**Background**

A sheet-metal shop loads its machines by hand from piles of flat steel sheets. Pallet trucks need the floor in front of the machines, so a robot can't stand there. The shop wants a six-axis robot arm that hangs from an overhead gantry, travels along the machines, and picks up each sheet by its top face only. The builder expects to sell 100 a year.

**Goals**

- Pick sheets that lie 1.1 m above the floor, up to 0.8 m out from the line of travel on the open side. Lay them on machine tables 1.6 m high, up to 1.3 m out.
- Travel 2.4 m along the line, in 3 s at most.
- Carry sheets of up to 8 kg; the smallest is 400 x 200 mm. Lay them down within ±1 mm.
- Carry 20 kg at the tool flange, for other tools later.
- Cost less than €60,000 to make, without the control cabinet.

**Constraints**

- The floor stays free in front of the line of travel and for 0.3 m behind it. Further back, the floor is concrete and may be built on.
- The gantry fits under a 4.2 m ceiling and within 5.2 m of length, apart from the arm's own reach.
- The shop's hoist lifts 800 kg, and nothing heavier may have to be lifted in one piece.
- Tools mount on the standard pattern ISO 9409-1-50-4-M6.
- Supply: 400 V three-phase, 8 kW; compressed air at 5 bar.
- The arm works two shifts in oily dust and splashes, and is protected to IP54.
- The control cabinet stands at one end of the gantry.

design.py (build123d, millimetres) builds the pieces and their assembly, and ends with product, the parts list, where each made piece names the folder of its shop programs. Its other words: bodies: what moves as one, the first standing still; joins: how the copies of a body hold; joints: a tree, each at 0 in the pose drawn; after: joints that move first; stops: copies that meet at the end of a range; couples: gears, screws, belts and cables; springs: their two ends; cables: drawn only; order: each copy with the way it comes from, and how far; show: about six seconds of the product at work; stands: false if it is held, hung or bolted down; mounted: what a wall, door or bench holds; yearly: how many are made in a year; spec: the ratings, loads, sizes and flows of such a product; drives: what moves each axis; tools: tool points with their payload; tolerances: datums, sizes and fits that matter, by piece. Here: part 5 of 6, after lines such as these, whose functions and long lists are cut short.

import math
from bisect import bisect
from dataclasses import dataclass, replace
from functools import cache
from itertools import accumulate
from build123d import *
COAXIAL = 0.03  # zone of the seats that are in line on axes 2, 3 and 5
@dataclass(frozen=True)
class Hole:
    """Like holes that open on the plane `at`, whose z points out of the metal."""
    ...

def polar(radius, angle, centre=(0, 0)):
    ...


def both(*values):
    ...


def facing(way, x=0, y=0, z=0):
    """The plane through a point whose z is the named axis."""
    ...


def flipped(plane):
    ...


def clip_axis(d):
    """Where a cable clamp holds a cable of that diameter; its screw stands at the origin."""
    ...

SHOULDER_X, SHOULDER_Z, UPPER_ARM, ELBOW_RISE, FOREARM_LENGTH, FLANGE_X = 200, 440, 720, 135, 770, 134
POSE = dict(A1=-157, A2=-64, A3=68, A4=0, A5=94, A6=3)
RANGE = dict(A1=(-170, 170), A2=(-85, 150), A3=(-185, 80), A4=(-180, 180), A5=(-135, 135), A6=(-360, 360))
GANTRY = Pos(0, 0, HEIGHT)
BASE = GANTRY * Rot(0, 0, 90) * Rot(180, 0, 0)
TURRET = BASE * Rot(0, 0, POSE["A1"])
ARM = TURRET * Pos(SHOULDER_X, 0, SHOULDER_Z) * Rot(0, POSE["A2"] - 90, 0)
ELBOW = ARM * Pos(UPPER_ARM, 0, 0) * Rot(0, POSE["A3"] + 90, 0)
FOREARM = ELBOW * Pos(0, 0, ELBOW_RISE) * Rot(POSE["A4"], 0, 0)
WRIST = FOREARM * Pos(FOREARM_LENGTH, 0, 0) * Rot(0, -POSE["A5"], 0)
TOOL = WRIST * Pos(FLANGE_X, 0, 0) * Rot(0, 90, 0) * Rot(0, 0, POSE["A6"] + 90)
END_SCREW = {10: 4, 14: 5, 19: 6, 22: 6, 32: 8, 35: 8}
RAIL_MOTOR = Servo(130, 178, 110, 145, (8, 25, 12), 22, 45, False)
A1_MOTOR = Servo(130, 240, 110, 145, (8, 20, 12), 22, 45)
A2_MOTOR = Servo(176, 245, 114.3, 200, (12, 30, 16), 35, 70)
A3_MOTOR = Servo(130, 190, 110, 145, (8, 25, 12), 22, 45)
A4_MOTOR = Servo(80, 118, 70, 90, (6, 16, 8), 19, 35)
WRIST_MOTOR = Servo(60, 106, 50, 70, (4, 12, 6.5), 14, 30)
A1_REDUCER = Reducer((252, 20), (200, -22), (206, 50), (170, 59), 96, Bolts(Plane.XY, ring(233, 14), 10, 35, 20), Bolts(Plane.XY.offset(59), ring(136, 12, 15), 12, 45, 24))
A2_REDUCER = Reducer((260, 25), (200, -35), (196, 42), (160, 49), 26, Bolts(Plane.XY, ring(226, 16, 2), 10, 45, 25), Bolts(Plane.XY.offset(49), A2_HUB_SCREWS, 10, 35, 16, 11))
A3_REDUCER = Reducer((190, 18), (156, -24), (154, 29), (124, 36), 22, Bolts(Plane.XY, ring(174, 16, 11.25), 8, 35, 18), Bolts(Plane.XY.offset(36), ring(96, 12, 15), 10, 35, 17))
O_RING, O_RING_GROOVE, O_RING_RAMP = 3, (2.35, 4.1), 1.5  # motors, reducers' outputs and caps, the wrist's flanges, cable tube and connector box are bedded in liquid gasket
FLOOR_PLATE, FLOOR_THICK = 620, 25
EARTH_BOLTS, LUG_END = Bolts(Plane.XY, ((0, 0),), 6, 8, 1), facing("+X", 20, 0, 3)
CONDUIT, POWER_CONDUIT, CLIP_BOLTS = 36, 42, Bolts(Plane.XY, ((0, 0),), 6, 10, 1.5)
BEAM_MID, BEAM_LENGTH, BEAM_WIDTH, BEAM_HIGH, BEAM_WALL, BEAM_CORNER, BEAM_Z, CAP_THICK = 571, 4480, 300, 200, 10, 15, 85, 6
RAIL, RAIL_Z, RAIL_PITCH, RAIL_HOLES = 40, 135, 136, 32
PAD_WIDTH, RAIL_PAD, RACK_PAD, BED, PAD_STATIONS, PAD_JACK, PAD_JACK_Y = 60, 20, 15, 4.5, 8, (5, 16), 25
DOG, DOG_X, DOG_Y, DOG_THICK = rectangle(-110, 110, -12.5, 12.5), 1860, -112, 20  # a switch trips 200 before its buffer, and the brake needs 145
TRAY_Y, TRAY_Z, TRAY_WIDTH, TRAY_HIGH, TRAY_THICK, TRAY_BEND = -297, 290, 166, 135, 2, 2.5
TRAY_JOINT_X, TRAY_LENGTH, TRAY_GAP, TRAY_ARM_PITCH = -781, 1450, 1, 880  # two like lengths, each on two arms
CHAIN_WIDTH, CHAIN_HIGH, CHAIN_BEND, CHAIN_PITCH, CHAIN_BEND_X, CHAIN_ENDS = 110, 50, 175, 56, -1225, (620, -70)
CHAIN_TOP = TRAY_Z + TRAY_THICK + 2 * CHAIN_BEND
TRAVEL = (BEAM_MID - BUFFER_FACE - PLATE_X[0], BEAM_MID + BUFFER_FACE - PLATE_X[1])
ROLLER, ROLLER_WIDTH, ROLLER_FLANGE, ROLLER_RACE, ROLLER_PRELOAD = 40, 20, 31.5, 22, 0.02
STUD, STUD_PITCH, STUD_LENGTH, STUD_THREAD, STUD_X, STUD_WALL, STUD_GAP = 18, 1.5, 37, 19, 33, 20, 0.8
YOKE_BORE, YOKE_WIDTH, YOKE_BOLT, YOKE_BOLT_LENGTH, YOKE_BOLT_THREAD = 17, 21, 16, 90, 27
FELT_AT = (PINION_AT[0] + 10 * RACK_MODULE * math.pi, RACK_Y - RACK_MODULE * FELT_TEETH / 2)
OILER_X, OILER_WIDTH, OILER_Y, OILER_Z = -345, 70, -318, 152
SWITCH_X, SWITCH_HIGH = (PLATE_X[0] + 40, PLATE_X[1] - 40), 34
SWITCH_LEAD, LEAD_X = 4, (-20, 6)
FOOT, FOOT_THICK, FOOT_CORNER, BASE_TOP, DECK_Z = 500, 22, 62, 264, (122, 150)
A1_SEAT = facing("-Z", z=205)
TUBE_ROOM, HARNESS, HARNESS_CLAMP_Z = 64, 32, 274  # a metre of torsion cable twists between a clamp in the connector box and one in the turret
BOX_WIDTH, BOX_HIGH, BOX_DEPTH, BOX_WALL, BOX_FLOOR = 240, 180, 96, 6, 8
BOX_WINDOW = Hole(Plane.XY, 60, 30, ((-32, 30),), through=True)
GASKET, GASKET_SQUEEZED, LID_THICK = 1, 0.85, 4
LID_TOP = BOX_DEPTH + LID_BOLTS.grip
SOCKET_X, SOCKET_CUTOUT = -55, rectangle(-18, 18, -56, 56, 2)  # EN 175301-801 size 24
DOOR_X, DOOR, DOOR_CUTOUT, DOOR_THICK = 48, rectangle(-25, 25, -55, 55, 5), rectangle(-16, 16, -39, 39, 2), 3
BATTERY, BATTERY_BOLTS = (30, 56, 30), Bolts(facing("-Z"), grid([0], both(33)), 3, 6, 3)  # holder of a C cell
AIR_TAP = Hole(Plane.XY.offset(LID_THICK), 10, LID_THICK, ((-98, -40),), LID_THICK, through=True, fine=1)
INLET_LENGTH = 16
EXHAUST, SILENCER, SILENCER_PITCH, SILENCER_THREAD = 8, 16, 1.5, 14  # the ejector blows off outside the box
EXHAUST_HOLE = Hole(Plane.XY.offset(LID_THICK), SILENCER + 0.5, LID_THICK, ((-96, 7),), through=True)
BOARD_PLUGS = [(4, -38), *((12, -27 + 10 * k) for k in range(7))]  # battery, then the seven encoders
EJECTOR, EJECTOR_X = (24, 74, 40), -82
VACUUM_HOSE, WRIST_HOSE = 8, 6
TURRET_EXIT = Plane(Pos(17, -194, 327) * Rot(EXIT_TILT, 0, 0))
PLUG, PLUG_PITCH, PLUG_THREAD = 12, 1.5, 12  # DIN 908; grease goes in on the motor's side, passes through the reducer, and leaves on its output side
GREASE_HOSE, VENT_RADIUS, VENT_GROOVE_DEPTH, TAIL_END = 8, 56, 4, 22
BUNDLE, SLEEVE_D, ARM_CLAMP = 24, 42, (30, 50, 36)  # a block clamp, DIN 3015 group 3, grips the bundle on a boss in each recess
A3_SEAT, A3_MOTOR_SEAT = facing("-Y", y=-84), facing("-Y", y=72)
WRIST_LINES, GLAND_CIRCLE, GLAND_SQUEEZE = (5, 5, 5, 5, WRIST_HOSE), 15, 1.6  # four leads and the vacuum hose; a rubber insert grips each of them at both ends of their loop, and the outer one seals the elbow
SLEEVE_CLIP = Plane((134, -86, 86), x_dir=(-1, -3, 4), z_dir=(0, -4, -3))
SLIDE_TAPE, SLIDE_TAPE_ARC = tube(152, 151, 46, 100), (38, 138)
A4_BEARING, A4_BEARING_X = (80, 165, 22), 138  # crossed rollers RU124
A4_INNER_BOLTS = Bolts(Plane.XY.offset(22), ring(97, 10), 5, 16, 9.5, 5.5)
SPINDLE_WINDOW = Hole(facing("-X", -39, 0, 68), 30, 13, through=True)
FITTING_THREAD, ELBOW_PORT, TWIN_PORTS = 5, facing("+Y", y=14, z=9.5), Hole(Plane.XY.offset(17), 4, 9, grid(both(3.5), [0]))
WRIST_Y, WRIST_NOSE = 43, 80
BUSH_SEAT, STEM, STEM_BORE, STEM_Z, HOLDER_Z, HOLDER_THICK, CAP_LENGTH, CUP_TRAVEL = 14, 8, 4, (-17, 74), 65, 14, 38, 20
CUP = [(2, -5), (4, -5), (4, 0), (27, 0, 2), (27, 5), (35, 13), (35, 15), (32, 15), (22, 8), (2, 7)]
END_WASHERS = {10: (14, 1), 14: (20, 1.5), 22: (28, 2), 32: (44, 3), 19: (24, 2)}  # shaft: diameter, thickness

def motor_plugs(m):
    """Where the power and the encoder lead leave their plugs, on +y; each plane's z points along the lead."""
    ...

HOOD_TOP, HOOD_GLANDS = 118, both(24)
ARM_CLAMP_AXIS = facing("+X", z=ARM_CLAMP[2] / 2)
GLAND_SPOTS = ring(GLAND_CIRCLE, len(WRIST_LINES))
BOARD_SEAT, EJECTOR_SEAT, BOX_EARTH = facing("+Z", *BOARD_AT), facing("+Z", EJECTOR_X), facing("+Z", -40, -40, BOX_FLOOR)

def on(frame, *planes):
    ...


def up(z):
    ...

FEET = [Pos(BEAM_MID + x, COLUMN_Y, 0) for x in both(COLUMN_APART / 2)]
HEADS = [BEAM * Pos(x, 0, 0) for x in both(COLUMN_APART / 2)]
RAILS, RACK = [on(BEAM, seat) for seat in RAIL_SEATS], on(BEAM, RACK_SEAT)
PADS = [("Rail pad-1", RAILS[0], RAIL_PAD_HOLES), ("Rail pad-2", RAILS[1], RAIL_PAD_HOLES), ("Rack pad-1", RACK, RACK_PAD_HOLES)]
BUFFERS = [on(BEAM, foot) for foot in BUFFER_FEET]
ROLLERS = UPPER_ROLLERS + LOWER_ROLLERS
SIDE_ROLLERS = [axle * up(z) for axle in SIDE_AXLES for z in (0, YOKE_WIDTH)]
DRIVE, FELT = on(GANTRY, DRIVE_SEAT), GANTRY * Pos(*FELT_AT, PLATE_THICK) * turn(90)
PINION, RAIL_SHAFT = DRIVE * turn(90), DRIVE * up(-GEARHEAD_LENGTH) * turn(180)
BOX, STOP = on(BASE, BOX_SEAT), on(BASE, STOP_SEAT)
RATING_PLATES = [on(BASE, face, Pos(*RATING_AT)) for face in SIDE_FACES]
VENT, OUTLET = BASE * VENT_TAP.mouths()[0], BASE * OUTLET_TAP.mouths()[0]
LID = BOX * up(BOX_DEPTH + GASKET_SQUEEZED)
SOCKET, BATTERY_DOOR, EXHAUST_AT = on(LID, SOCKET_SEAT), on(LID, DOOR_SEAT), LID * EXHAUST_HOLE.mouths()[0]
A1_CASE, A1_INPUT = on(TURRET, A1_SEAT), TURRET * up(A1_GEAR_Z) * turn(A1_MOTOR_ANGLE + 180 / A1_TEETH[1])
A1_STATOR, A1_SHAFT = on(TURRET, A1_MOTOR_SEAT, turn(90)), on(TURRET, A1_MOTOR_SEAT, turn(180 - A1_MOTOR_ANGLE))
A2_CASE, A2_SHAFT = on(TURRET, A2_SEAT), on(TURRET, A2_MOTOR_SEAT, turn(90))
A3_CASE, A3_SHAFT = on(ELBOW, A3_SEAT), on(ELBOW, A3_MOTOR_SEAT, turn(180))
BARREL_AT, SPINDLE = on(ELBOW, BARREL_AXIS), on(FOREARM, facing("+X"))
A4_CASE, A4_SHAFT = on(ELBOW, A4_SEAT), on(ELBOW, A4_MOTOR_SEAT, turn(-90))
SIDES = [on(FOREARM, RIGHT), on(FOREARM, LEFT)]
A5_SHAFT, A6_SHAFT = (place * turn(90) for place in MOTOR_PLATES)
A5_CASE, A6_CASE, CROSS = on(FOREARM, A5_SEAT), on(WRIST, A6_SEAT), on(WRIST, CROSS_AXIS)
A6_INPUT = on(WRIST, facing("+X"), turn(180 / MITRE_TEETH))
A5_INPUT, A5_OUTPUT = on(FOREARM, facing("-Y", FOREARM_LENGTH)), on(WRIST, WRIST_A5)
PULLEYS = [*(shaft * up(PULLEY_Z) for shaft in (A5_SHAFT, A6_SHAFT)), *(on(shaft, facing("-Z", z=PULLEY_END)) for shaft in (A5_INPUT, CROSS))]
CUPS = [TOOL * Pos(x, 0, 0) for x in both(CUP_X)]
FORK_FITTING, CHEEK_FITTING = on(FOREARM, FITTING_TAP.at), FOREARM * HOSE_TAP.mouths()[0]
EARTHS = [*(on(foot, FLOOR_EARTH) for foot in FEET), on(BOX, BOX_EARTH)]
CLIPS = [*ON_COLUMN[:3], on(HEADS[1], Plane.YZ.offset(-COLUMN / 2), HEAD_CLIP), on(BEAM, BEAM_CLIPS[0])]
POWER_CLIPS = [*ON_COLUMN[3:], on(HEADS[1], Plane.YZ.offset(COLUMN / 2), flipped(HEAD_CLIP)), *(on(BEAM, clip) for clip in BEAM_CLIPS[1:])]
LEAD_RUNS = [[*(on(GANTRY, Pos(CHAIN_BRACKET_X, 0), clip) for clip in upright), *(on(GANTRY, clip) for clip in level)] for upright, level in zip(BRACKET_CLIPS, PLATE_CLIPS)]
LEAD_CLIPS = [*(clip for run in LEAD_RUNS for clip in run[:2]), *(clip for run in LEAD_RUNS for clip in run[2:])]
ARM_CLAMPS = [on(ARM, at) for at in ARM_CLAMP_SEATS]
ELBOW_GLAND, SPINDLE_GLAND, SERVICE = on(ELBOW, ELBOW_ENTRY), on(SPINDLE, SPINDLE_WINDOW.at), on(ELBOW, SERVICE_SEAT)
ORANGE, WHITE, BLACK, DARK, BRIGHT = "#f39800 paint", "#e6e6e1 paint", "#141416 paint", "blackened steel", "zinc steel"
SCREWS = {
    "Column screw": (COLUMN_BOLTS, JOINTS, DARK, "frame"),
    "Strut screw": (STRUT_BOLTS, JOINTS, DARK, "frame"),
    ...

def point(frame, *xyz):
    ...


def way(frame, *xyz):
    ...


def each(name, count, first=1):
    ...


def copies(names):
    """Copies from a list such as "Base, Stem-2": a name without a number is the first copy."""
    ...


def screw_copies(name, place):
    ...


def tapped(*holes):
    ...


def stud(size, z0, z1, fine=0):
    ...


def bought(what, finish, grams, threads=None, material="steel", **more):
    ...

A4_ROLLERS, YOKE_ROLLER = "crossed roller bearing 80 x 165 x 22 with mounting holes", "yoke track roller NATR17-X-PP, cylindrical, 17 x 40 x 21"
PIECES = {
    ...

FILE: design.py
    **{f"A{k} O-ring": {"bought": f"ORING {r.back[0] - 2 * O_RING_GROOVE[0]:g}x{O_RING}"} for k, r in enumerate((A1_REDUCER, A2_REDUCER, A3_REDUCER), 1)},
    "A4 bearing outer ring": bought(A4_ROLLERS, "steel", 1500),
    "A4 bearing inner ring": bought(A4_ROLLERS, "steel", 1100, tapped(A4_INNER_BOLTS.tapped())),
    **{f"A5 bearing {ring} ring": bought("sealed ball bearing 6910, 50 x 72 x 12", "steel", 66) for ring in ("outer", "inner")},
    **{f"Shaft bearing {ring} ring": bought("sealed ball bearing 6002 C3, 15 x 32 x 9", "steel", 15) for ring in ("outer", "inner")},
    **{f"Pilot bearing {ring} ring": bought("sealed ball bearing 6800, 10 x 19 x 5", "steel", 2.5) for ring in ("outer", "inner")},
    **{f"Mitre gear {hand}": bought(f"hardened and ground spiral mitre bevel gear module 1.5, 24 teeth, 35 degrees {hand} hand, bore 10 with keyway", "steel", 48) for hand in ("left", "right")},
    "Belt": bought("toothed belt HTD 480-5M-9, 5 mm pitch", "black rubber", 18, material="rubber CR"),
    "Suction cup": bought("suction cup 70 mm, hollow stud M8", "black rubber", 30, stud(STEM, 0, CUP[0][1]), "rubber NBR"),
    "Mitre key": bought("parallel key DIN 6885 A 3 x 3 x 8", "steel", 0.5),
    "Pulley key": bought("parallel key DIN 6885 A 5 x 5 x 14", "steel", 2.5),
    "A5 input key": bought("parallel key DIN 6885 A 3 x 3 x 12", "steel", 0.8),
    **{f"{name} washer": bought(f"shaft end washer {END_WASHERS[shaft][0]} x {END_WASHERS[shaft][1]} for M{END_SCREW[shaft]}", BRIGHT, END_WASHERS[shaft][0] ** 2 * END_WASHERS[shaft][1] / 170)
       for name, shaft in (("Rail pinion", 32), ("A1 pinion", 22), ("A4 input", 19), ("Pulley", 14), ("Mitre", 10))},
    "Roller nut": bought("thin nut ISO 8675 M18 x 1.5", BRIGHT, 22, tapped(Hole(Plane.XY.offset(STUD / 2), STUD, STUD / 2, thread=STUD / 2, fine=STUD_PITCH))),
    "Oiler nut": {"bought": "ISO4035 M16"}, "Air inlet nut": {"bought": "ISO4035 M10x1"}, "Silencer nut": {"bought": "ISO4035 M16x1.5"},
    "Foot washer": {"bought": "ISO7089 M16", "finish": DARK}, "Drive plate washer": {"bought": "ISO7089 M10", "finish": DARK},
    "Earth lug": bought("ring terminal M6, 6 mm2, for the protective earth", "tin", 3, material="copper"),
    "Tube grommet": bought("cable grommet 52", "black rubber", 19, material="rubber NBR"),
    **{f"{name} harness clamp": bought(f"split cable clamp insert {bore}", "black rubber", 24, material="rubber NBR") for name, bore in (("Box", BOX_WINDOW.d), ("Turret", TUBE_ROOM))},
    "Foot dowel": {"bought": "ISO2338 12x30"}, "Datum pin": {"bought": "ISO2338 6x16"}, "Tool dowel": {"bought": "ISO2338 6x16"}, "Forearm dowel": {"bought": "ISO2338 6x12"},
    **{name: {"bought": f"{b.head} M{b.size}x{b.length}", "finish": finish} for name, (b, _, finish, _) in SCREWS.items()},
}

TYRES = each("Track roller", 4) + each("Fixed track roller", 4)
BODIES = {
    "frame": copies("Beam"),
    "carriage": [*copies("Carriage plate, Energy chain upper run, Drive plate, Jack block, Gearhead, Rail motor, Felt axle, Chain bracket, Oiler bracket, Oiler, Oiler nut, Base, Cable tube, "
                         "Stop block, Connector box, Box gasket, Box lid, Connector socket, Connector hood, Air inlet, Air inlet nut, Door gasket, Battery door, Encoder battery, Battery board, Vacuum ejector, A1 carrier, "
                         "Foot dowel-1, Foot dowel-2, Tube grommet, Box harness clamp, Earth lug-3, Stop plate, Exhaust silencer, Silencer nut, Vent nipple, Grease outlet"),
                 *(c for n in ("Guide block left", "Guide block right", "Overtravel switch", "Stop pad", "Rating plate") for c in each(n, 2)),
                 *(c for n in ("Roller nut", "Side roller ring", "Foot washer") for c in each(n, 8)), *(c for n in ("Roller stud", "Fixed roller stud", "Side roller bolt", "Drive plate washer") for c in each(n, 4)),
                 *each("Lead clip", len(LEAD_CLIPS))],
    **{f"roller {k}": [tyre] for k, tyre in enumerate(TYRES, 1)},
    **{f"side roller {k}": [f"Side roller-{k}"] for k in range(1, 9)},
    "felt": copies("Felt pinion"),
    "pinion": copies("Rail pinion, Gearhead output, Rail pinion washer"),
    "rail rotor": copies("Rail rotor, Gearhead input"),
    "turret": copies("Turret, A1 reducer case, A1 O-ring, Tube seal, Turret harness clamp, A1 motor, Stop pin, Stop pin disc, Turret grommet, A2 reducer case, A2 O-ring, A2 seal, A2 motor") + each("Grease plug", 4),
    "a1 gear": copies("A1 centre gear, A1 input sleeve"),
    "a1 rotor": copies("A1 rotor, A1 pinion, A1 pinion washer"),
    "a2 rotor": copies("A2 rotor, A2 input gear"),
    "upper arm": copies("Upper arm, A2 carrier, A3 carrier") + each("Grease plug", 2, 7) + each("Arm harness clamp", 2),
    "elbow": copies("Elbow housing, A3 reducer case, A3 O-ring, A3 seal, A3 motor, Elbow grommet, A4 motor flange, A4 motor, A4 circular spline, A4 bearing outer ring, A4 seal, "
                    "A4 seal cap, A4 gear seal, Sleeve clip, Slide tape, Service gasket, Service cover") + each("Grease plug", 2, 5),
    "a3 rotor": copies("A3 rotor, A3 input gear"),
    "a4 rotor": copies("A4 rotor, A4 wave generator, A4 input washer"),
    "forearm": [*copies("Forearm, A4 flexspline, A4 bearing inner ring, A4 spindle, Fork fitting, Cheek fitting, A5 flexspline, A5 bearing outer ring, Bearing cap, "
                        "Spindle grommet, Forearm dowel, A5 input cap, Shaft bearing outer ring-3"),
                *(c for n in ("Motor plate", "Wrist motor", "Belt", "Cover gasket", "Wrist cover") for c in each(n, 2))],
    "a5 rotor": copies("Wrist rotor-1, Pulley-1, Pulley washer-1, Pulley spacer-1"),
    "a6 rotor": copies("Wrist rotor-2, Pulley-2, Pulley washer-2, Pulley spacer-2"),
    "a5 input": copies("A5 input shaft, A5 wave generator, A5 input key, Shaft bearing inner ring-3, Pilot bearing inner ring, Pulley spacer-3, Pulley key-1, Pulley-3, Pulley washer-3"),
    "wrist": copies("Wrist body, Wrist lid O-ring, Wrist lid, A5 circular spline, A5 output flange, A5 bearing inner ring, Trunnion, Shaft bearing outer ring-1, Shaft bearing outer ring-2, Wave spring, "
                    "Cross shaft seal, Pilot bearing outer ring, A6 circular spline") + each("Grease plug", 2, 9),
    "cross shaft": copies("Cross shaft, Shaft bearing inner ring-1, Shaft bearing inner ring-2, Bearing sleeve, Pulley spacer-4, Mitre key, Pulley key-2, Mitre gear left, Mitre washer-1, Pulley-4, Pulley washer-4"),
    "a6 input": copies("A6 wave generator, Mitre gear right, Mitre washer-2"),
    "tool": [*copies("Tool flange, A6 flexspline, Tool dowel, Gripper bar"), *each("Stem bush", 2), *each("Cup spring", 2)],
    **{f"cup {k}": [f"{n}-{k}" for n in ("Stem", "Stem cap", "Hose cartridge", "Cup holder", "Suction cup")] for k in (1, 2)},
}
for screw, (_, places, _, owner) in SCREWS.items():
    for k in range(len(places)):
        BODIES[owner if isinstance(owner, str) else owner[k]] += screw_copies(screw, k)


def hinge(name, parent, frame, *axis, moves=None):
    """An arm axis takes its range from RANGE; the rest turn all round."""
    limits = {"range": [end - POSE[name] for end in RANGE[name]]} if name in RANGE else {}
    return {"name": name, "type": "hinge", "on": parent, "moves": moves or name, "at": point(frame), "axis": way(frame, *axis), **limits}


def couple(follows, drive, ratio, between, **more):
    return {"follows": follows, "drive": drive, **({"ratio": ratio} if ratio else {}), "between": copies(between), **more}


def drive(joint, motor, rated, peak, speed, **more):
    return {"joint": joint, "by": copies(motor), "rated": rated, "peak": peak, "speed": speed, "brake": True, **more}


def put(names, frame=GANTRY, *direction, travel=60, **more):
    """A step of the order: the pieces come from that direction of the frame, or from its +z."""
    return {"put": ["@" + names[1:]] if names[0] == "@" else copies(names), "from": way(frame, *direction), "travel": travel, **more}


def led_in(names, frame, *moves):
    """A piece that comes round a corner; the moves lead outward from its place."""
    return {"put": copies(names), "path": [[round(v, 3) for v in (frame * Pos(move)).position - frame.position] for move in moves]}


def first(names):
    return {"put": copies(names)}


def laid_in(names, how="opened"):
    # An O-ring is stretched into its groove ("opened"), a belt is slipped over its pulleys and then tensioned by the motor plate ("wound"),
    # and the energy chain is laid in its tray ("threaded")
    return {"put": copies(names), "in_place": how}


def screwed(name, *which):
    bolts, places, *_ = SCREWS[name]
    return [put(screw_copies(name, k), on(places[k], bolts.at), travel=bolts.length + 2) for k in which or range(len(places))]


def screwed_round(name, *moves, washers=None):
    """Screws that come in sideways before they go down their holes; moves lead outward, in the joint's plane, and `None` is away from its middle."""
    bolts, (place,), *_ = SCREWS[name]
    at, lift = on(place, bolts.at), (0, 0, bolts.length + 2)
    paths = [[lift, *(move or Vector(*spot).normalized() * 90 for move in moves)] for spot in bolts.points]
    return [led_in(copy, at, *path) for copy, path in zip(each(washers or name, len(paths)), paths)]


def group(name, *steps):
    return {"group": name, "steps": [s for step in steps for s in (step if isinstance(step, list) else [step])]}


def fitted(name, steps, frame=GANTRY, *direction, travel=60, **more):
    """A sub-assembly that is built aside and then put in."""
    return [group(name, *steps), put("@" + name, frame, *direction, travel=travel, **more)]


BACK, BEDS = (0, 0, -1), copies("Rail bed-1, Rail bed-2, Rack bed")
GANTRY_ORDER = [
    *(fitted(f"column {k}", [first(f"Floor plate-{k}"), put(f"Column-{k}"), put(each("Gusset", 4, 4 * k - 3)), put(f"Column flange-{k}")]) for k in (1, 2)),
    *(fitted(f"head {k}", [first(f"Head side-{2 * k - 1}"), put(f"Head wrap-{k}", GANTRY, 1, 0, 0), put(f"Head strut-{k}", GANTRY, 1, 0, 0), put(f"Head side-{2 * k}", GANTRY, 1, 0, 0),
                           put(f"Head flange-{k}", GANTRY, *BACK), put(f"Hanger plate-{k}", GANTRY, *BACK)]) for k in (1, 2)),
    screwed("Column screw"), screwed("Strut screw"), put(each("Earth lug", 2)), screwed("Earth screw", 0, 1),
    fitted("beam", [first("Beam"), put(each("Beam seat", 2)), put("Beam cap-1", GANTRY, -1, 0, 0), put("Beam cap-2", GANTRY, 1, 0, 0),
                    *(fitted(f"pad {k + 1}", [first(name), put(each("Datum pin", PAD_STATIONS, PAD_STATIONS * k + 1), place), put(each("Pad jack", 2 * PAD_STATIONS, 2 * PAD_STATIONS * k + 1), place)], place)
                      for k, (name, place, _) in enumerate(PADS)),
                    put("Guide bar-1", RAILS[0]), put("Guide bar-2", RAILS[1]), screwed("Rail screw"), put("Rack", RACK), screwed("Rack screw"),
                    laid_in(BEDS, "poured"), put("Power conduit clip-5", POWER_CLIPS[4]), screwed("Clip screw", len(CLIPS) + 4)], GANTRY, *BACK, travel=300),
    screwed("Hanger screw"),
    *(fitted(f"buffer {k}", [first(f"Buffer bracket-{k}"), put(f"Buffer-{k}", foot, -1, 0, 0)], foot) for k, foot in enumerate(BUFFERS, 1)),
    screwed("Buffer screw"), put(each("Switch dog", 2), RACK), screwed("Dog screw"),
    *(fitted(f"tray arm {k}", [first(f"Tray arm foot-{k}"), put(f"Tray arm-{k}", RAILS[0])], RAILS[0]) for k in range(1, 5)), screwed("Tray arm screw"),
    *(fitted(f"tray {k}", [first(f"Tray-{k}"), put(each("Tray stud", 4, 4 * k - 3), travel=20)]) for k in (1, 2)), put(each("Tray nut", 8), GANTRY, *BACK, travel=30),
    *(step for k, place in enumerate(CLIPS) for step in (put(f"Conduit clip-{k + 1}", place), screwed("Clip screw", k))),
    *(step for k in (0, 1, 2, 3, 5) for step in (put(f"Power conduit clip-{k + 1}", POWER_CLIPS[k]), screwed("Clip screw", len(CLIPS) + k))),
    *(fitted(f"block {k + 1}", [first(f"Guide block {'left' if k < 2 else 'right'}-{k % 2 + 1}"),
                                *(step for j, stud_name in ((k, "Roller stud"), (k + 4, "Fixed roller stud"))
                                  for step in (put([f"{stud_name}-{k + 1}", TYRES[j]], ROLLERS[j]), put(f"Roller nut-{j + 1}", ROLLERS[j], *BACK))),
                                *(put(f"Side roller ring-{j}, Side roller-{j}", travel=100) for j in (2 * k + 1, 2 * k + 2)),
                                put(f"Side roller bolt-{k + 1}", travel=100)], RAILS[k % 2], travel=90) for k in range(4)),
    fitted("carriage", [first("Carriage plate"), put("Felt axle, Felt pinion"), put(each("Overtravel switch", 2)), screwed("Switch screw"), put(each("Lead clip", 5, 5)),
                        screwed("Lead clip screw", *range(4, 9)), put(each("Foot dowel", 2), BASE)], GANTRY, *BACK, travel=90),

    screwed("Block screw"),
    fitted("rail drive", [first("Gearhead, Gearhead output, Gearhead input"), put("Drive plate"), screwed("Gearhead screw"), put("Rail pinion"), put("Rail pinion washer"), screwed("Rail pinion screw")],
           GANTRY, *BACK, travel=90),
    put(each("Drive plate washer", 4), GANTRY, *BACK, travel=20), screwed("Drive plate screw"),
    put("Jack block", GANTRY, *BACK), screwed("Jack block screw"), screwed("Jack screw"), put("Rail motor, Rail rotor", GANTRY, *BACK), screwed("Rail motor screw"),
    put("Oiler bracket", RAILS[0]), screwed_round("Oiler bracket screw", (100, 0, 0), (0, -250, 0)), put("Oiler", travel=40), put("Oiler nut", GANTRY, *BACK),
    fitted("chain bracket", [first("Chain bracket"), put(each("Lead clip", 4), RAILS[1]), screwed("Lead clip screw", *range(4))], RAILS[0], travel=220),
    screwed_round("Chain bracket screw", (130, 0, 0), (0, -250, 0)), laid_in("Energy chain lower run, Energy chain upper run", "threaded"), screwed("Chain anchor screw"), screwed("Chain screw"),
]
TURRET_ORDER = [
    first("Turret"), put("Turret harness clamp", A1_CASE, travel=90), put("Tube seal", A1_CASE, travel=90),
    fitted("a1 reducer", [first("A1 reducer case, A1 carrier, A1 input sleeve"), laid_in("A1 O-ring"), put("A1 centre gear", TURRET), screwed("A1 gear screw")], A1_CASE, travel=80), screwed("A1 case screw"),
    fitted("a1 drive", [first("A1 motor, A1 rotor"), put("A1 pinion", A1_SHAFT), put("A1 pinion washer", A1_SHAFT), screwed("A1 pinion screw")], TURRET, travel=160), screwed("A1 motor screw"),
    put("Stop pin", A1_CASE), put("Stop pin disc", TURRET, 1, 0, 0), screwed("Stop pin screw"), put(each("Grease plug", 2), TURRET), put("Turret grommet", on(TURRET, TURRET_EXIT), travel=20), put("A2 seal", A2_SHAFT, *BACK),
    fitted("a2 reducer", [first("A2 reducer case, A2 carrier"), laid_in("A2 O-ring")], A2_CASE, travel=280), screwed("A2 case screw"),
    fitted("a2 drive", [first("A2 motor, A2 rotor"), put("A2 input gear", A2_SHAFT, travel=70), screwed("A2 input screw")], A2_SHAFT, *BACK, travel=200), screwed("A2 motor screw"),
    put(each("Grease plug", 2, 3), A2_SHAFT, *BACK, travel=20),
]
ELBOW_ORDER = [
    first("Elbow housing"), put("A3 seal", A3_SHAFT, *BACK),
    fitted("a3 reducer", [first("A3 reducer case, A3 carrier"), laid_in("A3 O-ring")], A3_CASE), screwed("A3 case screw"),
    fitted("a3 drive", [first("A3 motor, A3 rotor"), put("A3 input gear", A3_SHAFT), screwed("A3 input screw")], A3_SHAFT, *BACK, travel=210), screwed("A3 motor screw"),
    put(each("Grease plug", 2, 5), A3_SHAFT, *BACK, travel=20), put("Elbow grommet", A3_CASE), put("Sleeve clip", on(ELBOW, SLEEVE_CLIP)), screwed("Sleeve clip screw"),
    led_in("Slide tape", BARREL_AT, (*polar(-52, sum(SLIDE_TAPE_ARC) / 2), 0), (0, 0, 140)),
    fitted("a4 drive", [first("A4 motor flange"), put("A4 circular spline, A4 flexspline, A4 wave generator", A4_CASE),
                        put("A4 seal cap", A4_CASE), put("A4 gear seal", A4_CASE), screwed("A4 case screw"), put("A4 motor, A4 rotor", A4_CASE, *BACK),
                        screwed("A4 motor screw"), put("A4 input washer", A4_CASE), screwed("A4 input screw")], A4_CASE, *BACK, travel=140),
    put("A4 bearing outer ring, A4 bearing inner ring", A4_CASE), screwed("A4 outer ring screw"),
    put("A4 spindle", A4_CASE, travel=150), screwed("A4 inner ring screw"), screwed("A4 output screw"),
    put("A4 seal", A4_CASE),  # back first over the spindle's flange, so that its lip can't fold
    screwed("A4 flange screw"),  # last, once a few turns of the gear have settled the flange in its pilot
    led_in("Spindle grommet", SPINDLE, (32, 0, 0), (0, 0, 130)), put("Forearm dowel", A4_CASE),
    put("Service gasket", SERVICE, travel=20), put("Service cover", SERVICE, travel=20), screwed("Service cover screw"),
]
WRIST_ORDER = [
    first("Forearm"), put("Wrist body", FOREARM, 1, 0, 0, travel=150),
    fitted("a5 drive", [first("A5 input shaft"), put("A5 input key", A5_INPUT, 1, 0, 0), put("Shaft bearing outer ring-3, Shaft bearing inner ring-3", A5_INPUT), put("Pulley key-1", A5_INPUT, 1, 0, 0),
                        put("A5 input cap", A5_INPUT), put("A5 circular spline, A5 flexspline, A5 wave generator", A5_INPUT, *BACK),
                        put("Pilot bearing outer ring, Pilot bearing inner ring", A5_INPUT, *BACK), put("A5 output flange", A5_INPUT, *BACK), screwed("A5 spline screw")], A5_INPUT),
    screwed("A5 case screw"), screwed("A5 output screw"),
    fitted("trunnion", [first("Cross shaft"), put("Mitre key", CROSS, 1, 0, 0), put("Shaft bearing outer ring-1, Shaft bearing inner ring-1", CROSS, travel=70), put("Bearing sleeve", CROSS),
                        *fitted("sealed trunnion", [first("Trunnion"), put("Cross shaft seal", CROSS)], CROSS, travel=70), put("Wave spring", CROSS),
                        put("Shaft bearing outer ring-2, Shaft bearing inner ring-2", CROSS), put("Mitre gear left", CROSS, *BACK), put("Mitre washer-1", CROSS, *BACK), screwed("Mitre screw", 0)], CROSS),
    screwed("Trunnion screw"), put("A5 bearing outer ring, A5 bearing inner ring", CROSS), put("Bearing cap", CROSS), screwed("Bearing cap screw"),
    fitted("a6 drive", [first("A6 circular spline, A6 flexspline, A6 wave generator"), put("Mitre gear right", A6_CASE, *BACK), put("Mitre washer-2", A6_CASE, *BACK), screwed("Mitre screw", 1)],
           A6_CASE, travel=80, lead=200, at=point(A6_CASE)),  # with a twist, as the spiral teeth slide into mesh
    screwed("A6 case screw"), put("Wrist lid O-ring", WRIST, *BACK), put("Wrist lid", WRIST, *BACK), screwed("Wrist lid screw"), put(each("Grease plug", 2, 9), WRIST, travel=16),
    fitted("tool flange", [first("Tool flange"), put("Tool dowel", TOOL)], TOOL), screwed("Flange screw"), put("Pulley key-2", CROSS, 1, 0, 0, travel=10), put("Cheek fitting", CROSS),
    *(step for k, side in enumerate(SIDES, 1) for step in (
        fitted(f"wrist drive {k}", [first(f"Wrist motor-{k}, Wrist rotor-{k}"), put(f"Motor plate-{k}", side), screwed("Wrist motor screw", k - 1)], side, travel=120), screwed("Motor plate screw", k - 1),
        put(f"Pulley spacer-{k}, Pulley spacer-{k + 2}", side), put(f"Pulley-{k}, Pulley-{k + 2}", side),
        put(f"Pulley washer-{k}, Pulley washer-{k + 2}", side), screwed("Pulley screw", k - 1, k + 1), laid_in(f"Belt-{k}", "wound"),
        put(f"Cover gasket-{k}", side), put(f"Wrist cover-{k}", side), screwed("Cover screw", k - 1))),
    put("Fork fitting", FORK_FITTING),
]
ROBOT_ORDER = [
    first("Base"), fitted("turret", TURRET_ORDER, BASE, travel=140), screwed("A1 output screw"), put("Cable tube", BASE, *BACK, travel=300), screwed("Tube screw"), put("Tube grommet", BASE, *BACK),
    put("Vent nipple", VENT), put("Grease outlet", OUTLET), *(put(f"Rating plate-{k}", place) for k, place in enumerate(RATING_PLATES, 1)),
    put("Stop block", BOX), screwed("Stop block screw"), put(each("Stop pad", 2), BOX), put("Stop plate", BOX), screwed("Stop plate screw"),
    put("Connector box", BOX), screwed("Box screw"), put("Box harness clamp", BOX, travel=100),
    put("Battery board, Vacuum ejector", BOX, travel=100), screwed("Board screw"), screwed("Ejector screw"),
    put("Earth lug-3", BOX, travel=100), screwed("Earth screw", 2), put("Box gasket", BOX),
    fitted("lid", [first("Box lid"), put("Air inlet, Exhaust silencer", BOX), put("Air inlet nut, Silencer nut", BOX, *BACK)], BOX), screwed("Lid screw"),
    put("Connector socket, Connector hood", BOX), screwed("Socket screw"), put("Door gasket", BOX),
    fitted("battery", [first("Battery door"), put("Encoder battery", BOX, *BACK), screwed("Battery screw")], BOX), screwed("Door screw"),
    put("Upper arm", A2_CASE, travel=200), screwed("A2 output screw"), fitted("elbow", ELBOW_ORDER, A3_CASE, *BACK, travel=100), screwed("A3 output screw"),
    put(each("Grease plug", 2, 7), A2_CASE), put("Arm harness clamp-1", A2_CASE), led_in("Arm harness clamp-2", ARM_CLAMPS[1], (25, 0, 0), (0, 0, 70)), screwed("Arm clamp screw"),
    fitted("forearm", WRIST_ORDER, A4_CASE, travel=30), screwed_round("Forearm screw", None),
]
GRIPPER_ORDER = [
    first("Gripper bar"), put(each("Stem bush", 2), TOOL),
    *(fitted(f"cup {k}", [first(f"Cup holder-{k}"), put(f"Suction cup-{k}", TOOL), put(f"Stem-{k}", TOOL, *BACK), put(f"Cup spring-{k}", TOOL, *BACK, travel=90)], TOOL, travel=90) for k in (1, 2)),
    *(fitted(f"cap {k}", [first(f"Stem cap-{k}"), put(f"Hose cartridge-{k}", TOOL, *BACK)], TOOL, *BACK) for k in (1, 2)),
]
ORDER = group("all", *GANTRY_ORDER, fitted("robot", ROBOT_ORDER, BASE, travel=100), screwed_round("Foot screw", None, washers="Foot washer"), screwed_round("Foot screw", None),
              fitted("gripper", GRIPPER_ORDER, TOOL), screwed("Bar screw"))["steps"]

WELDS = [*((f"Column-{k}", other) for k in (1, 2) for other in (f"Floor plate-{k}", f"Column flange-{k}", *each("Gusset", 4, 4 * k - 3))),
         *((gusset, f"Floor plate-{k}") for k in (1, 2) for gusset in each("Gusset", 4, 4 * k - 3)),
         *((side, f"{other}-{k}") for k in (1, 2) for side in each("Head side", 2, 2 * k - 1) for other in ("Head flange", "Head wrap", "Head strut", "Hanger plate")),
         *(("Beam-1", other) for other in (*each("Beam seat", 2), *each("Beam cap", 2))), *zip(each("Tray arm", 4), each("Tray arm foot", 4))]  # MAG fillet welds
PRESSED = ["Tube seal, Turret", "A2 seal, Turret", "A3 seal, Elbow housing", "A4 seal, Elbow housing", "A5 bearing inner ring, Trunnion",
           "Turret grommet, Turret", "Elbow grommet, Elbow housing", "Tube grommet, Cable tube", "Box harness clamp, Connector box", "Turret harness clamp, Turret",
           "A4 gear seal, A4 seal cap", "Spindle grommet, A4 spindle", "Forearm dowel, A4 spindle",
           "Cross shaft seal, Trunnion", "Shaft bearing inner ring-3, A5 input shaft", "Pilot bearing inner ring, A5 input shaft",
           "Tool dowel, Tool flange", "Foot dowel-1, Carriage plate", "Foot dowel-2, Carriage plate", *(f"Datum pin-{k + 1}, {PADS[k // PAD_STATIONS][0]}" for k in range(3 * PAD_STATIONS)),
           *(f"Tray stud-{k + 1}, Tray-{k // 4 + 1}" for k in range(8)),
           *(pair for k in (1, 2) for pair in (f"Stem bush-{k}, Gripper bar", f"Hose cartridge-{k}, Stem cap-{k}", f"Shaft bearing inner ring-{k}, Cross shaft"))]
GLUED = ["Slide tape, Elbow housing", "Shaft bearing outer ring-1, Trunnion", "Shaft bearing outer ring-3, A5 input cap",  # the bearings with retaining compound
         *(f"{bed}, {other}" for bed, (name, *_) in zip(BEDS, PADS) for other in (name, "Beam")),
         *(pair for k in (1, 2) for pair in (f"Stop pad-{k}, Stop block", f"Rating plate-{k}, Base")),
         *(pair for k in (1, 2) for pair in (f"Stem-{k}, Stem cap-{k}", f"Stem-{k}, Cup holder-{k}", f"Suction cup-{k}, Cup holder-{k}"))]  # anaerobic thread sealant


def via(body, frame, *points):
    """Stations of a cable on one body; a station is a point, or a plane whose z the cable follows."""
    places = [on(frame, p) if isinstance(p, Plane) else frame * Pos(*p) for p in points]
    return [(body, place.position, Vector(way(place)) if isinstance(p, Plane) else None) for p, place in zip(points, places)]


def cable(d, finish, *legs, beside=(0, 0)):
    """beside: how far the cable lies from the middle of its bundle."""
    stations, through, side = [station for leg in legs for station in leg], [], Vector(1, 2, 3)
    for k, (body, at, along) in enumerate(stations):
        free = along is None
        along = (stations[min(k + 1, len(stations) - 1)][1] - stations[max(k - 1, 0)][1]).normalized() if free else along
        side = (side - along * side.dot(along)).normalized()
        at += (side * beside[0] + along.cross(side) * beside[1]) * free
        through.append([body, [round(v, 1) for v in at], [round(v, 3) for v in along]])
    return {"d": d, "finish": finish, "through": through}


def into(body, frame, plug):
    return via(body, frame, flipped(plug))


SIGNAL_END, POWER_END = (facing("-X", BEAM_MID + TRAY_JOINT_X + TRAY_LENGTH - 129, TRAY_Y + y, TRAY_Z + TRAY_THICK + d / 2) for y, d in ((-22, CONDUIT), (22, POWER_CONDUIT)))
IN_CLIPS, IN_POWER_CLIPS = ([station for clip in clips for station in via("frame", clip, flipped(clip_axis(d)))] for clips, d in ((CLIPS, CONDUIT), (POWER_CLIPS, POWER_CONDUIT)))
UP_COLUMN = (via("frame", FEET[1], facing("-Y", -72, 480, CONDUIT / 2), (-72, 290, 60), (-72, 190, 190)) + IN_CLIPS[:3]
             + via("frame", HEADS[1], (-110, 880, -300), (-150, 904, -30), (-170, 880, 130), (-170, 826, 266), (-170, 730, 345)) + IN_CLIPS[3:4]
             + via("frame", HEADS[1], (-176, 380, 356), (-245, 160, 340), (-390, 0, 312)) + IN_CLIPS[4:] + via("frame", GANTRY, (1560, -150, 312), (1340, -300, 314), SIGNAL_END))
UP_FAR_SIDE = (via("frame", FEET[1], facing("-Y", 71, 520, POWER_CONDUIT / 2), (71, 310, 66), (71, 196, 210)) + IN_POWER_CLIPS[:3]
               + via("frame", HEADS[1], (110, 884, -300), (154, 908, -50), (176, 884, 110), (176, 816, 226), (176, 716, 288)) + IN_POWER_CLIPS[3:4]
               + via("frame", HEADS[1], (205, 450, 292), (236, 320, 272), (160, 198, 255)) + IN_POWER_CLIPS[4:5] + via("frame", HEADS[1], (-200, 178, 272), (-400, 150, 314)) + IN_POWER_CLIPS[5:]
               + via("frame", GANTRY, (1520, -5, 314), (1415, -160, 316), (1280, -258, 316), POWER_END))


def supply(s):
    """From its conduit along the tray and through the energy chain, s beside their middle: power and air lie below 0, and the signal leads above."""
    mouth = Plane(Pos(0, -0.6 * (s - math.copysign(19, s)), 0) * (SIGNAL_END if s > 0 else POWER_END).location)
    low, high = TRAY_Z + TRAY_THICK + CHAIN_HIGH / 2, CHAIN_TOP - CHAIN_HIGH / 2
    return (via("frame", GANTRY, mouth, facing("-X", CHAIN_ENDS[0], TRAY_Y - s, low))
            + via("carriage", GANTRY, facing("-X", CHAIN_BEND_X, TRAY_Y - s, low), (CHAIN_BEND_X - (high - low) / 2, TRAY_Y - s, (high + low) / 2),
                  facing("+X", CHAIN_BEND_X, TRAY_Y - s, high), facing("+X", CHAIN_ENDS[1], TRAY_Y - s, high), (CHAIN_ENDS[1] + 110, TRAY_Y - s - 50, high - 50)))


def to_box(*plug):
    return via("carriage", GANTRY, (50, -480, 380), (-10, -610, 110), (-55, -678, -20)) + via("carriage", GANTRY, *plug)


def to_rail_motor(x, *rest):
    return via("carriage", GANTRY, (x + 130, -440, 420), (x, -445, 150), (x - 70, -395, 15), (x - 150, -360, -80), *rest)


def through_base(k):
    """From the socket's back, in a slack turn round the base's cellar, and through the tube of axis 1: the leads twist by 170 degrees a metre."""
    start = facing("-Z", SOCKET_X + 8 * (-1) ** k, 4 + 8 * k, LID_TOP - 16)
    slack = [(-188, -38, 76), (*polar(140, 230), 44), *((*polar(135, a), 36) for a in (280, 335, 30, 85)), (*polar(115, 140), 38), (-64, 14, 42), (-16, 0, 68)]
    return via("carriage", BOX, start, (*BOX_WINDOW.points[0], 2)) + via("carriage", BASE, *slack, (0, 0, DECK_Z[0]), (0, 0, 200)) + via("turret", TURRET, (0, 0, HARNESS_CLAMP_Z))


def to_switch(clips, x):
    """From the chain's end through the clamps to the overtravel switch at x."""
    held = [station for clip in clips for station in via("carriage", clip, clip_axis(SWITCH_LEAD))]
    down = held[0][1].X
    return (via("carriage", GANTRY, (10, -382, 525), (down + 45, -392, 510)) + held[:2] + via("carriage", GANTRY, (down, -380, 135), (down, -290, 45), (down, -230, 34)) + held[2:]
            + into("carriage", GANTRY, facing("-X" if x > 0 else "+X", x - math.copysign(13, x), DOG_Y, 45)))


def to_a1(y, *rest):
    return via("turret", TURRET, (-10, -16, y - 10), (-50, -28.5, y), (-150, -28.5, y), *rest)


def to_a2(*rest):
    return via("turret", TURRET, (0, 22, 322), (2, 80, 342), *rest)


TO_EXIT = via("turret", TURRET, (2, -20, 312), (8, -70, 314), (13, -118, 307), (16, -162, 307), tuple(TURRET_EXIT.origin))
IN_ARM_CLAMPS = [via("upper arm", place, *(ARM_CLAMP_AXIS.offset(x) for x in both(ARM_CLAMP[0] / 2 + 2))) for place in ARM_CLAMPS]
SHOULDER_LOOP = via("turret", TURRET, (15, -192, 325), (43, -232, 358), (135, -256, 362), (230, -246, 360), (278, -208, 404)) + via("upper arm", ARM, (-24, -160, 0)) + IN_ARM_CLAMPS[0][:1]
# The elbow's sleeve leaves the arm along axis 3, stays outside the arm's face, and comes down where the arm never swings: it twists, and keeps its length
BRANCH = Plane((138, -176, 152), z_dir=(3, 7, -5))  # the wrist's lines leave it here, each from a keyed in-line plug or a union inside the sleeve
ELBOW_LOOP = IN_ARM_CLAMPS[1][1:] + via("upper arm", ARM, facing("-Y", UPPER_ARM, -220)) + via("elbow", ELBOW, (-14, -272, 50), (-4, -290, 122), (46, -278, 176), (112, -228, 178), BRANCH)
TO_ENTRY = via("elbow", ELBOW, (130, -184, 156), (113, -142, 146))
IN_ARM = IN_ARM_CLAMPS[0] + via("upper arm", ARM, (170, -123, 0), (270, -146, 0), (400, -158, 0), (540, -162, 0)) + IN_ARM_CLAMPS[1]
TO_A3 = via("elbow", ELBOW, BRANCH) + via("elbow", on(ELBOW, SLEEVE_CLIP), flipped(clip_axis(SLEEVE_D))) + via("elbow", ELBOW, (178, -40, 4), (142, 22, -76), (84, 26, -136))


def to_wrist(k):
    """One of the wrist's lines: through its holes in the elbow's and the spindle's grommet, between which it lies in a loop that rolls round the spindle."""
    x, y = GLAND_SPOTS[-k]
    return (TO_ENTRY + via("elbow", ELBOW_GLAND, facing("-Z", x, y, 7), facing("-Z", x, y, -10))
            + via("elbow", BARREL_AT, *((*polar(60, a), at) for a, at in ((146, 99), (112, 98), (82, 98), (63, 97), (46, 90), (39, 74), (46, 58), (63, 51), (82, 50))))
            + via("forearm", SPINDLE, (*polar(61, 115), 52), (*polar(64, 145), 60), (*polar(60, 168), 66))
            + via("forearm", SPINDLE_GLAND, facing("-Z", x, y), facing("-Z", x, y, -SPINDLE_WINDOW.depth)) + via("forearm", SPINDLE, (-3, 0, 92), (0, 0, 150), (0, 0, 300), (0, 0, 470)))


GREY, SLEEVE, LEAD_BLACK, GREEN, EARTH, HOSE = "#a9adb5 rubber", "#62666b fabric", "black rubber", "#1f5c25 rubber", "green-yellow rubber", "clear"
RAIL_PLUGS, A1_PLUGS, A2_PLUGS, A3_PLUGS, A4_PLUGS, WRIST_PLUGS = map(motor_plugs, (RAIL_MOTOR, A1_MOTOR, A2_MOTOR, A3_MOTOR, A4_MOTOR, WRIST_MOTOR))
GLANDS, AIR_INLET = [facing("+Z", 0, y, HOOD_TOP) for y in HOOD_GLANDS], on(LID, AIR_TAP.mouths()[0])
EJECTOR_TOP = BOX_FLOOR + EJECTOR[2]
CABLES = [
    # the conduits from the cabinet to the tray
    cable(CONDUIT, "black plastic", UP_COLUMN), cable(POWER_CONDUIT, "black plastic", UP_FAR_SIDE),
    # power, signals and air to the arm's connector
    cable(18, GREY, supply(-28), to_box((-55, -600, -100)), into("carriage", SOCKET, GLANDS[1])),
    cable(14, GREY, supply(9), to_box((-57, -630, -148)), into("carriage", SOCKET, GLANDS[0])),
    cable(6, HOSE, supply(-4), to_box((-70, -630, -150), (-95, -450, -164)), into("carriage", AIR_INLET, Plane.XY.offset(12))),
    # the carriage's motor, switches and oiler
    cable(9, LEAD_BLACK, supply(-13), to_rail_motor(-147, (-375, -325, -165), (-420, -275, -222)), into("carriage", RAIL_SHAFT, RAIL_PLUGS[0])),
    cable(7, GREEN, supply(21), to_rail_motor(-156, (-390, -330, -180), (-422, -285, -270)), into("carriage", RAIL_SHAFT, RAIL_PLUGS[1])),
    *(cable(SWITCH_LEAD, LEAD_BLACK, supply(28 + 5 * k), to_switch(clips, x)) for k, (clips, x) in enumerate(zip(LEAD_RUNS, SWITCH_X))),
    cable(4, HOSE, via("carriage", GANTRY, facing("-Z", OILER_X, OILER_Y, OILER_Z - 34), (-350, -305, 25), (-348, -255, -25), (-335, -80, -38), (FELT_AT[0], FELT_AT[1] - 14, -22), facing("+Z", *FELT_AT, 11))),
    # in the connector box: battery (with slack to draw the door out), back-up leads, the ejector's air, its exhaust, and the lead of its two valves and its switch
    cable(3, "red rubber", via("carriage", BOX, facing("-Z", DOOR_X, -14, LID_TOP + GASKET_SQUEEZED - BATTERY[2]), (36, -28, 54), (22, -54, 60), (40, -72, 68), (66, -60, 58)), into("carriage", on(BOX, BOARD_SEAT), facing("+Z", *BOARD_PLUGS[0], 9))),
    *(cable(2, "red rubber", via("carriage", on(BOX, BOARD_SEAT), facing("+Z", x, y, 9), (x - 25, y, 34)), via("carriage", BOX, (-20, y, 56), facing("+Z", SOCKET_X + 14, y, LID_TOP - 16))) for x, y in BOARD_PLUGS[1:]),
    cable(4, HOSE, via("carriage", AIR_INLET, facing("-Z", z=-INLET_LENGTH)), into("carriage", BOX, facing("+Z", EJECTOR_X - 4, -28, EJECTOR_TOP))),
    cable(EXHAUST, HOSE, via("carriage", BOX, facing("+Z", EJECTOR_X - 6, EXHAUST_HOLE.points[0][1], EJECTOR_TOP)), via("carriage", EXHAUST_AT, Plane.XY.offset(-SILENCER_THREAD))),
    cable(4, LEAD_BLACK, via("carriage", BOX, facing("+Z", EJECTOR_X, -8, EJECTOR_TOP), facing("+Z", SOCKET_X - 12, -16, LID_TOP - 16))),
    # protective earth: to each column, and from the socket to the box
    *(cable(5, EARTH, via("frame", place, (200, 0, 2.5 - FLOOR_THICK), (110, 0, 4), flipped(LUG_END))) for place in EARTHS[:2]),
    cable(4, EARTH, via("carriage", BOX, facing("-Z", SOCKET_X, -46, LID_TOP - 16), (-30, -44, 52), (6, -40, 34)), into("carriage", EARTHS[2], LUG_END)),
    # spent grease and air from the top of axis 1
    cable(GREASE_HOSE, HOSE, via("carriage", VENT, Plane.XY.offset(TAIL_END)), via("carriage", BASE, (30, -62, 68), (33, -104, 58)), via("carriage", OUTLET, Plane.XY.offset(-TAIL_END - PLUG_THREAD))),
    # axes 1 and 2
    cable(9, LEAD_BLACK, through_base(0), to_a1(318, (-192, 4, 324)), into("turret", A1_STATOR, A1_PLUGS[0]), beside=polar(2, 0)),
    cable(6, GREEN, through_base(1), to_a1(338, (-215, -8, 350), (-234, 38, 395)), into("turret", A1_STATOR, A1_PLUGS[1]), beside=polar(2, 180)),
    cable(10, LEAD_BLACK, through_base(2), to_a2((14, 110, 400), (52, 170, 436)), into("turret", A2_SHAFT, A2_PLUGS[0]), beside=polar(9, 90)),
    cable(6, GREEN, through_base(3), to_a2((4, 125, 405), (26, 215, 438)), into("turret", A2_SHAFT, A2_PLUGS[1]), beside=polar(9, 270)),
    # the harness of axes 3 to 6, in cloth sleeves where it loops over shoulder and elbow
    cable(12, LEAD_BLACK, through_base(4), TO_EXIT, beside=polar(8, 200)),
    cable(10, GREEN, through_base(5), TO_EXIT, beside=polar(8, 20)),
    cable(SLEEVE_D, SLEEVE, SHOULDER_LOOP), cable(BUNDLE, LEAD_BLACK, IN_ARM), cable(SLEEVE_D, SLEEVE, ELBOW_LOOP), cable(SLEEVE_D, SLEEVE, TO_A3),
    cable(BUNDLE, LEAD_BLACK, TO_ENTRY, into("elbow", ELBOW_GLAND, Plane.XY.offset(7))),  # a boot over the wrist's lines
    *(cable(d, finish, TO_A3[-1:], via("elbow", ELBOW, *stations), into("elbow", shaft, plug)) for d, finish, stations, shaft, plug in (
        (8, LEAD_BLACK, [(15, 62, -120)], A3_SHAFT, A3_PLUGS[0]), (6, GREEN, [(15, 80, -144)], A3_SHAFT, A3_PLUGS[1]),
        (6, LEAD_BLACK, [(-20, 30, -116), (-100, 50, -50), (-102, 90, 55), (-92, 88, 122)], A4_SHAFT, A4_PLUGS[0]),
        (5, GREEN, [(-22, 22, -118), (-104, 42, -52), (-120, 84, 55), (-117, 84, 124)], A4_SHAFT, A4_PLUGS[1]))),
    # to the wrist's motors
    *(cable(WRIST_LINES[0], finish, to_wrist(2 * j + k), via("forearm", on(shaft, plug), (0, -50, 12), facing("+Y", y=-18, z=18)), into("forearm", shaft, plug), beside=polar(5.5, 72 * (2 * j + k)))
      for j, shaft in enumerate((A5_SHAFT, A6_SHAFT)) for k, (finish, plug) in enumerate(zip((LEAD_BLACK, GREEN), WRIST_PLUGS))),
    # vacuum: from the ejector with the harness to the fork's fitting, and on to each cup's stem
    cable(VACUUM_HOSE, HOSE, via("carriage", BOX, facing("+Z", EJECTOR_X, 22, EJECTOR_TOP), facing("+X", -55, 26, EJECTOR_TOP + 27), facing("-Z", -28, 30, EJECTOR_TOP)), through_base(6)[1:], TO_EXIT, beside=polar(12, 110)),
    cable(WRIST_LINES[4], HOSE, to_wrist(4), via("forearm", FOREARM, facing("+X", 530), facing("+Y", 562, 48), Plane((590, 76, -16), z_dir=(4, 0, -1)), facing("+X", 700, 76, -40), facing("+X", 775, 73, -42)),
          into("forearm", CHEEK_FITTING, ELBOW_PORT), beside=polar(5.5, 288)),
    *(cable(4, HOSE, via("forearm", FORK_FITTING, Plane(port), bend), via("tool", TOOL, over), into("tool", cup, facing("-Z", z=-CAP_LENGTH - 1)))
      for cup, port, bend, over in zip(CUPS, TWIN_PORTS.mouths(), ((4, 30, 58), (8, -24, 46)), ((-95, -95, -95), (105, -100, -100)))),
]


def bore(hole, size="H7", **more):
    return {"at": point(hole.mouths()[0], *polar(hole.d / 2, 50), -min(hole.depth / 2, 5)), "size": size, **more}


def in_line(datums, *others, more=()):
    """Bores that run true to the datum bores, and square to the face at the first one's mouth."""
    face = point(datums[0].mouths()[0], *polar(datums[0].d / 2 + 2, 50), 0)
    return {"general": "ISO 2768-mK", "datums": [face, *(bore(h)["at"] for h in datums)], "features": [*map(bore, datums), *(bore(h, position=COAXIAL) for h in others), *more]}


product = {
    "name": "Ceiling-mounted six-axis industrial robot arm on a gantry rail",
    "yearly": 100,
    "pieces": PIECES,
    "bodies": BODIES,
    "joins": [*([*pair, "weld"] for pair in WELDS), *([*copies(pair), "press"] for pair in PRESSED), *([*copies(pair), "glue"] for pair in GLUED)],
    "joints": [
        {"name": "rail", "type": "slide", "on": "frame", "moves": "carriage", "at": point(GANTRY, 0, 0, RAIL_Z), "axis": [1, 0, 0], "range": list(TRAVEL), "after": {"A1": -90 - POSE["A1"]}},  # all the way only with the elbow turned away from the columns
        *(hinge(f"roller {k}", "carriage", place * up(STUD_GAP + ROLLER_WIDTH / 2)) for k, place in enumerate(ROLLERS, 1)),
        *(hinge(f"side roller {k}", "carriage", place * up(YOKE_WIDTH / 2)) for k, place in enumerate(SIDE_ROLLERS, 1)),
        hinge("felt", "carriage", FELT), hinge("pinion", "carriage", PINION), hinge("rail rotor", "carriage", RAIL_SHAFT),
        hinge("A1", "carriage", TURRET * up(A1_SEAT.origin.Z), moves="turret"), hinge("a1 gear", "turret", A1_INPUT), hinge("a1 rotor", "turret", A1_SHAFT),
        {**hinge("A2", "turret", ARM, 0, 1, 0, moves="upper arm"), "after": {"A1": -POSE["A1"], "A3": -128}},  # all the way only when unfolded, and away from the connector box
        hinge("a2 rotor", "turret", A2_SHAFT),
        hinge("A3", "upper arm", ELBOW * Pos(0, A3_SEAT.origin.Y, 0), 0, 1, 0, moves="elbow"), hinge("a3 rotor", "elbow", A3_SHAFT),
        hinge("A4", "elbow", SPINDLE * up(A4_BEARING_X), moves="forearm"), hinge("a4 rotor", "elbow", A4_SHAFT),
        hinge("A5", "forearm", WRIST, 0, -1, 0, moves="wrist"), hinge("a5 input", "forearm", PULLEYS[2], *BACK), hinge("a5 rotor", "forearm", A5_SHAFT),
        hinge("A6", "wrist", A6_CASE, moves="tool"), hinge("a6 input", "wrist", A6_INPUT * up(WRIST_NOSE)), hinge("cross shaft", "wrist", CROSS * up(WRIST_Y)), hinge("a6 rotor", "forearm", A6_SHAFT),
        *({"name": f"cup {k}", "type": "slide", "on": "tool", "moves": f"cup {k}", "at": point(cup), "axis": way(cup, *BACK), "range": [0, CUP_TRAVEL]} for k, cup in enumerate(CUPS, 1)),
    ],
    "stops": [*({"joint": "rail", "at": end, "between": ["Carriage plate-1", f"Buffer-{k}"]} for k, end in enumerate(TRAVEL, 1)),
              *({"joint": f"cup {k}", "at": end, "between": [f"{part}-{k}", f"Stem bush-{k}"]} for k in (1, 2) for end, part in ((0, "Stem cap"), (CUP_TRAVEL, "Cup holder")))],
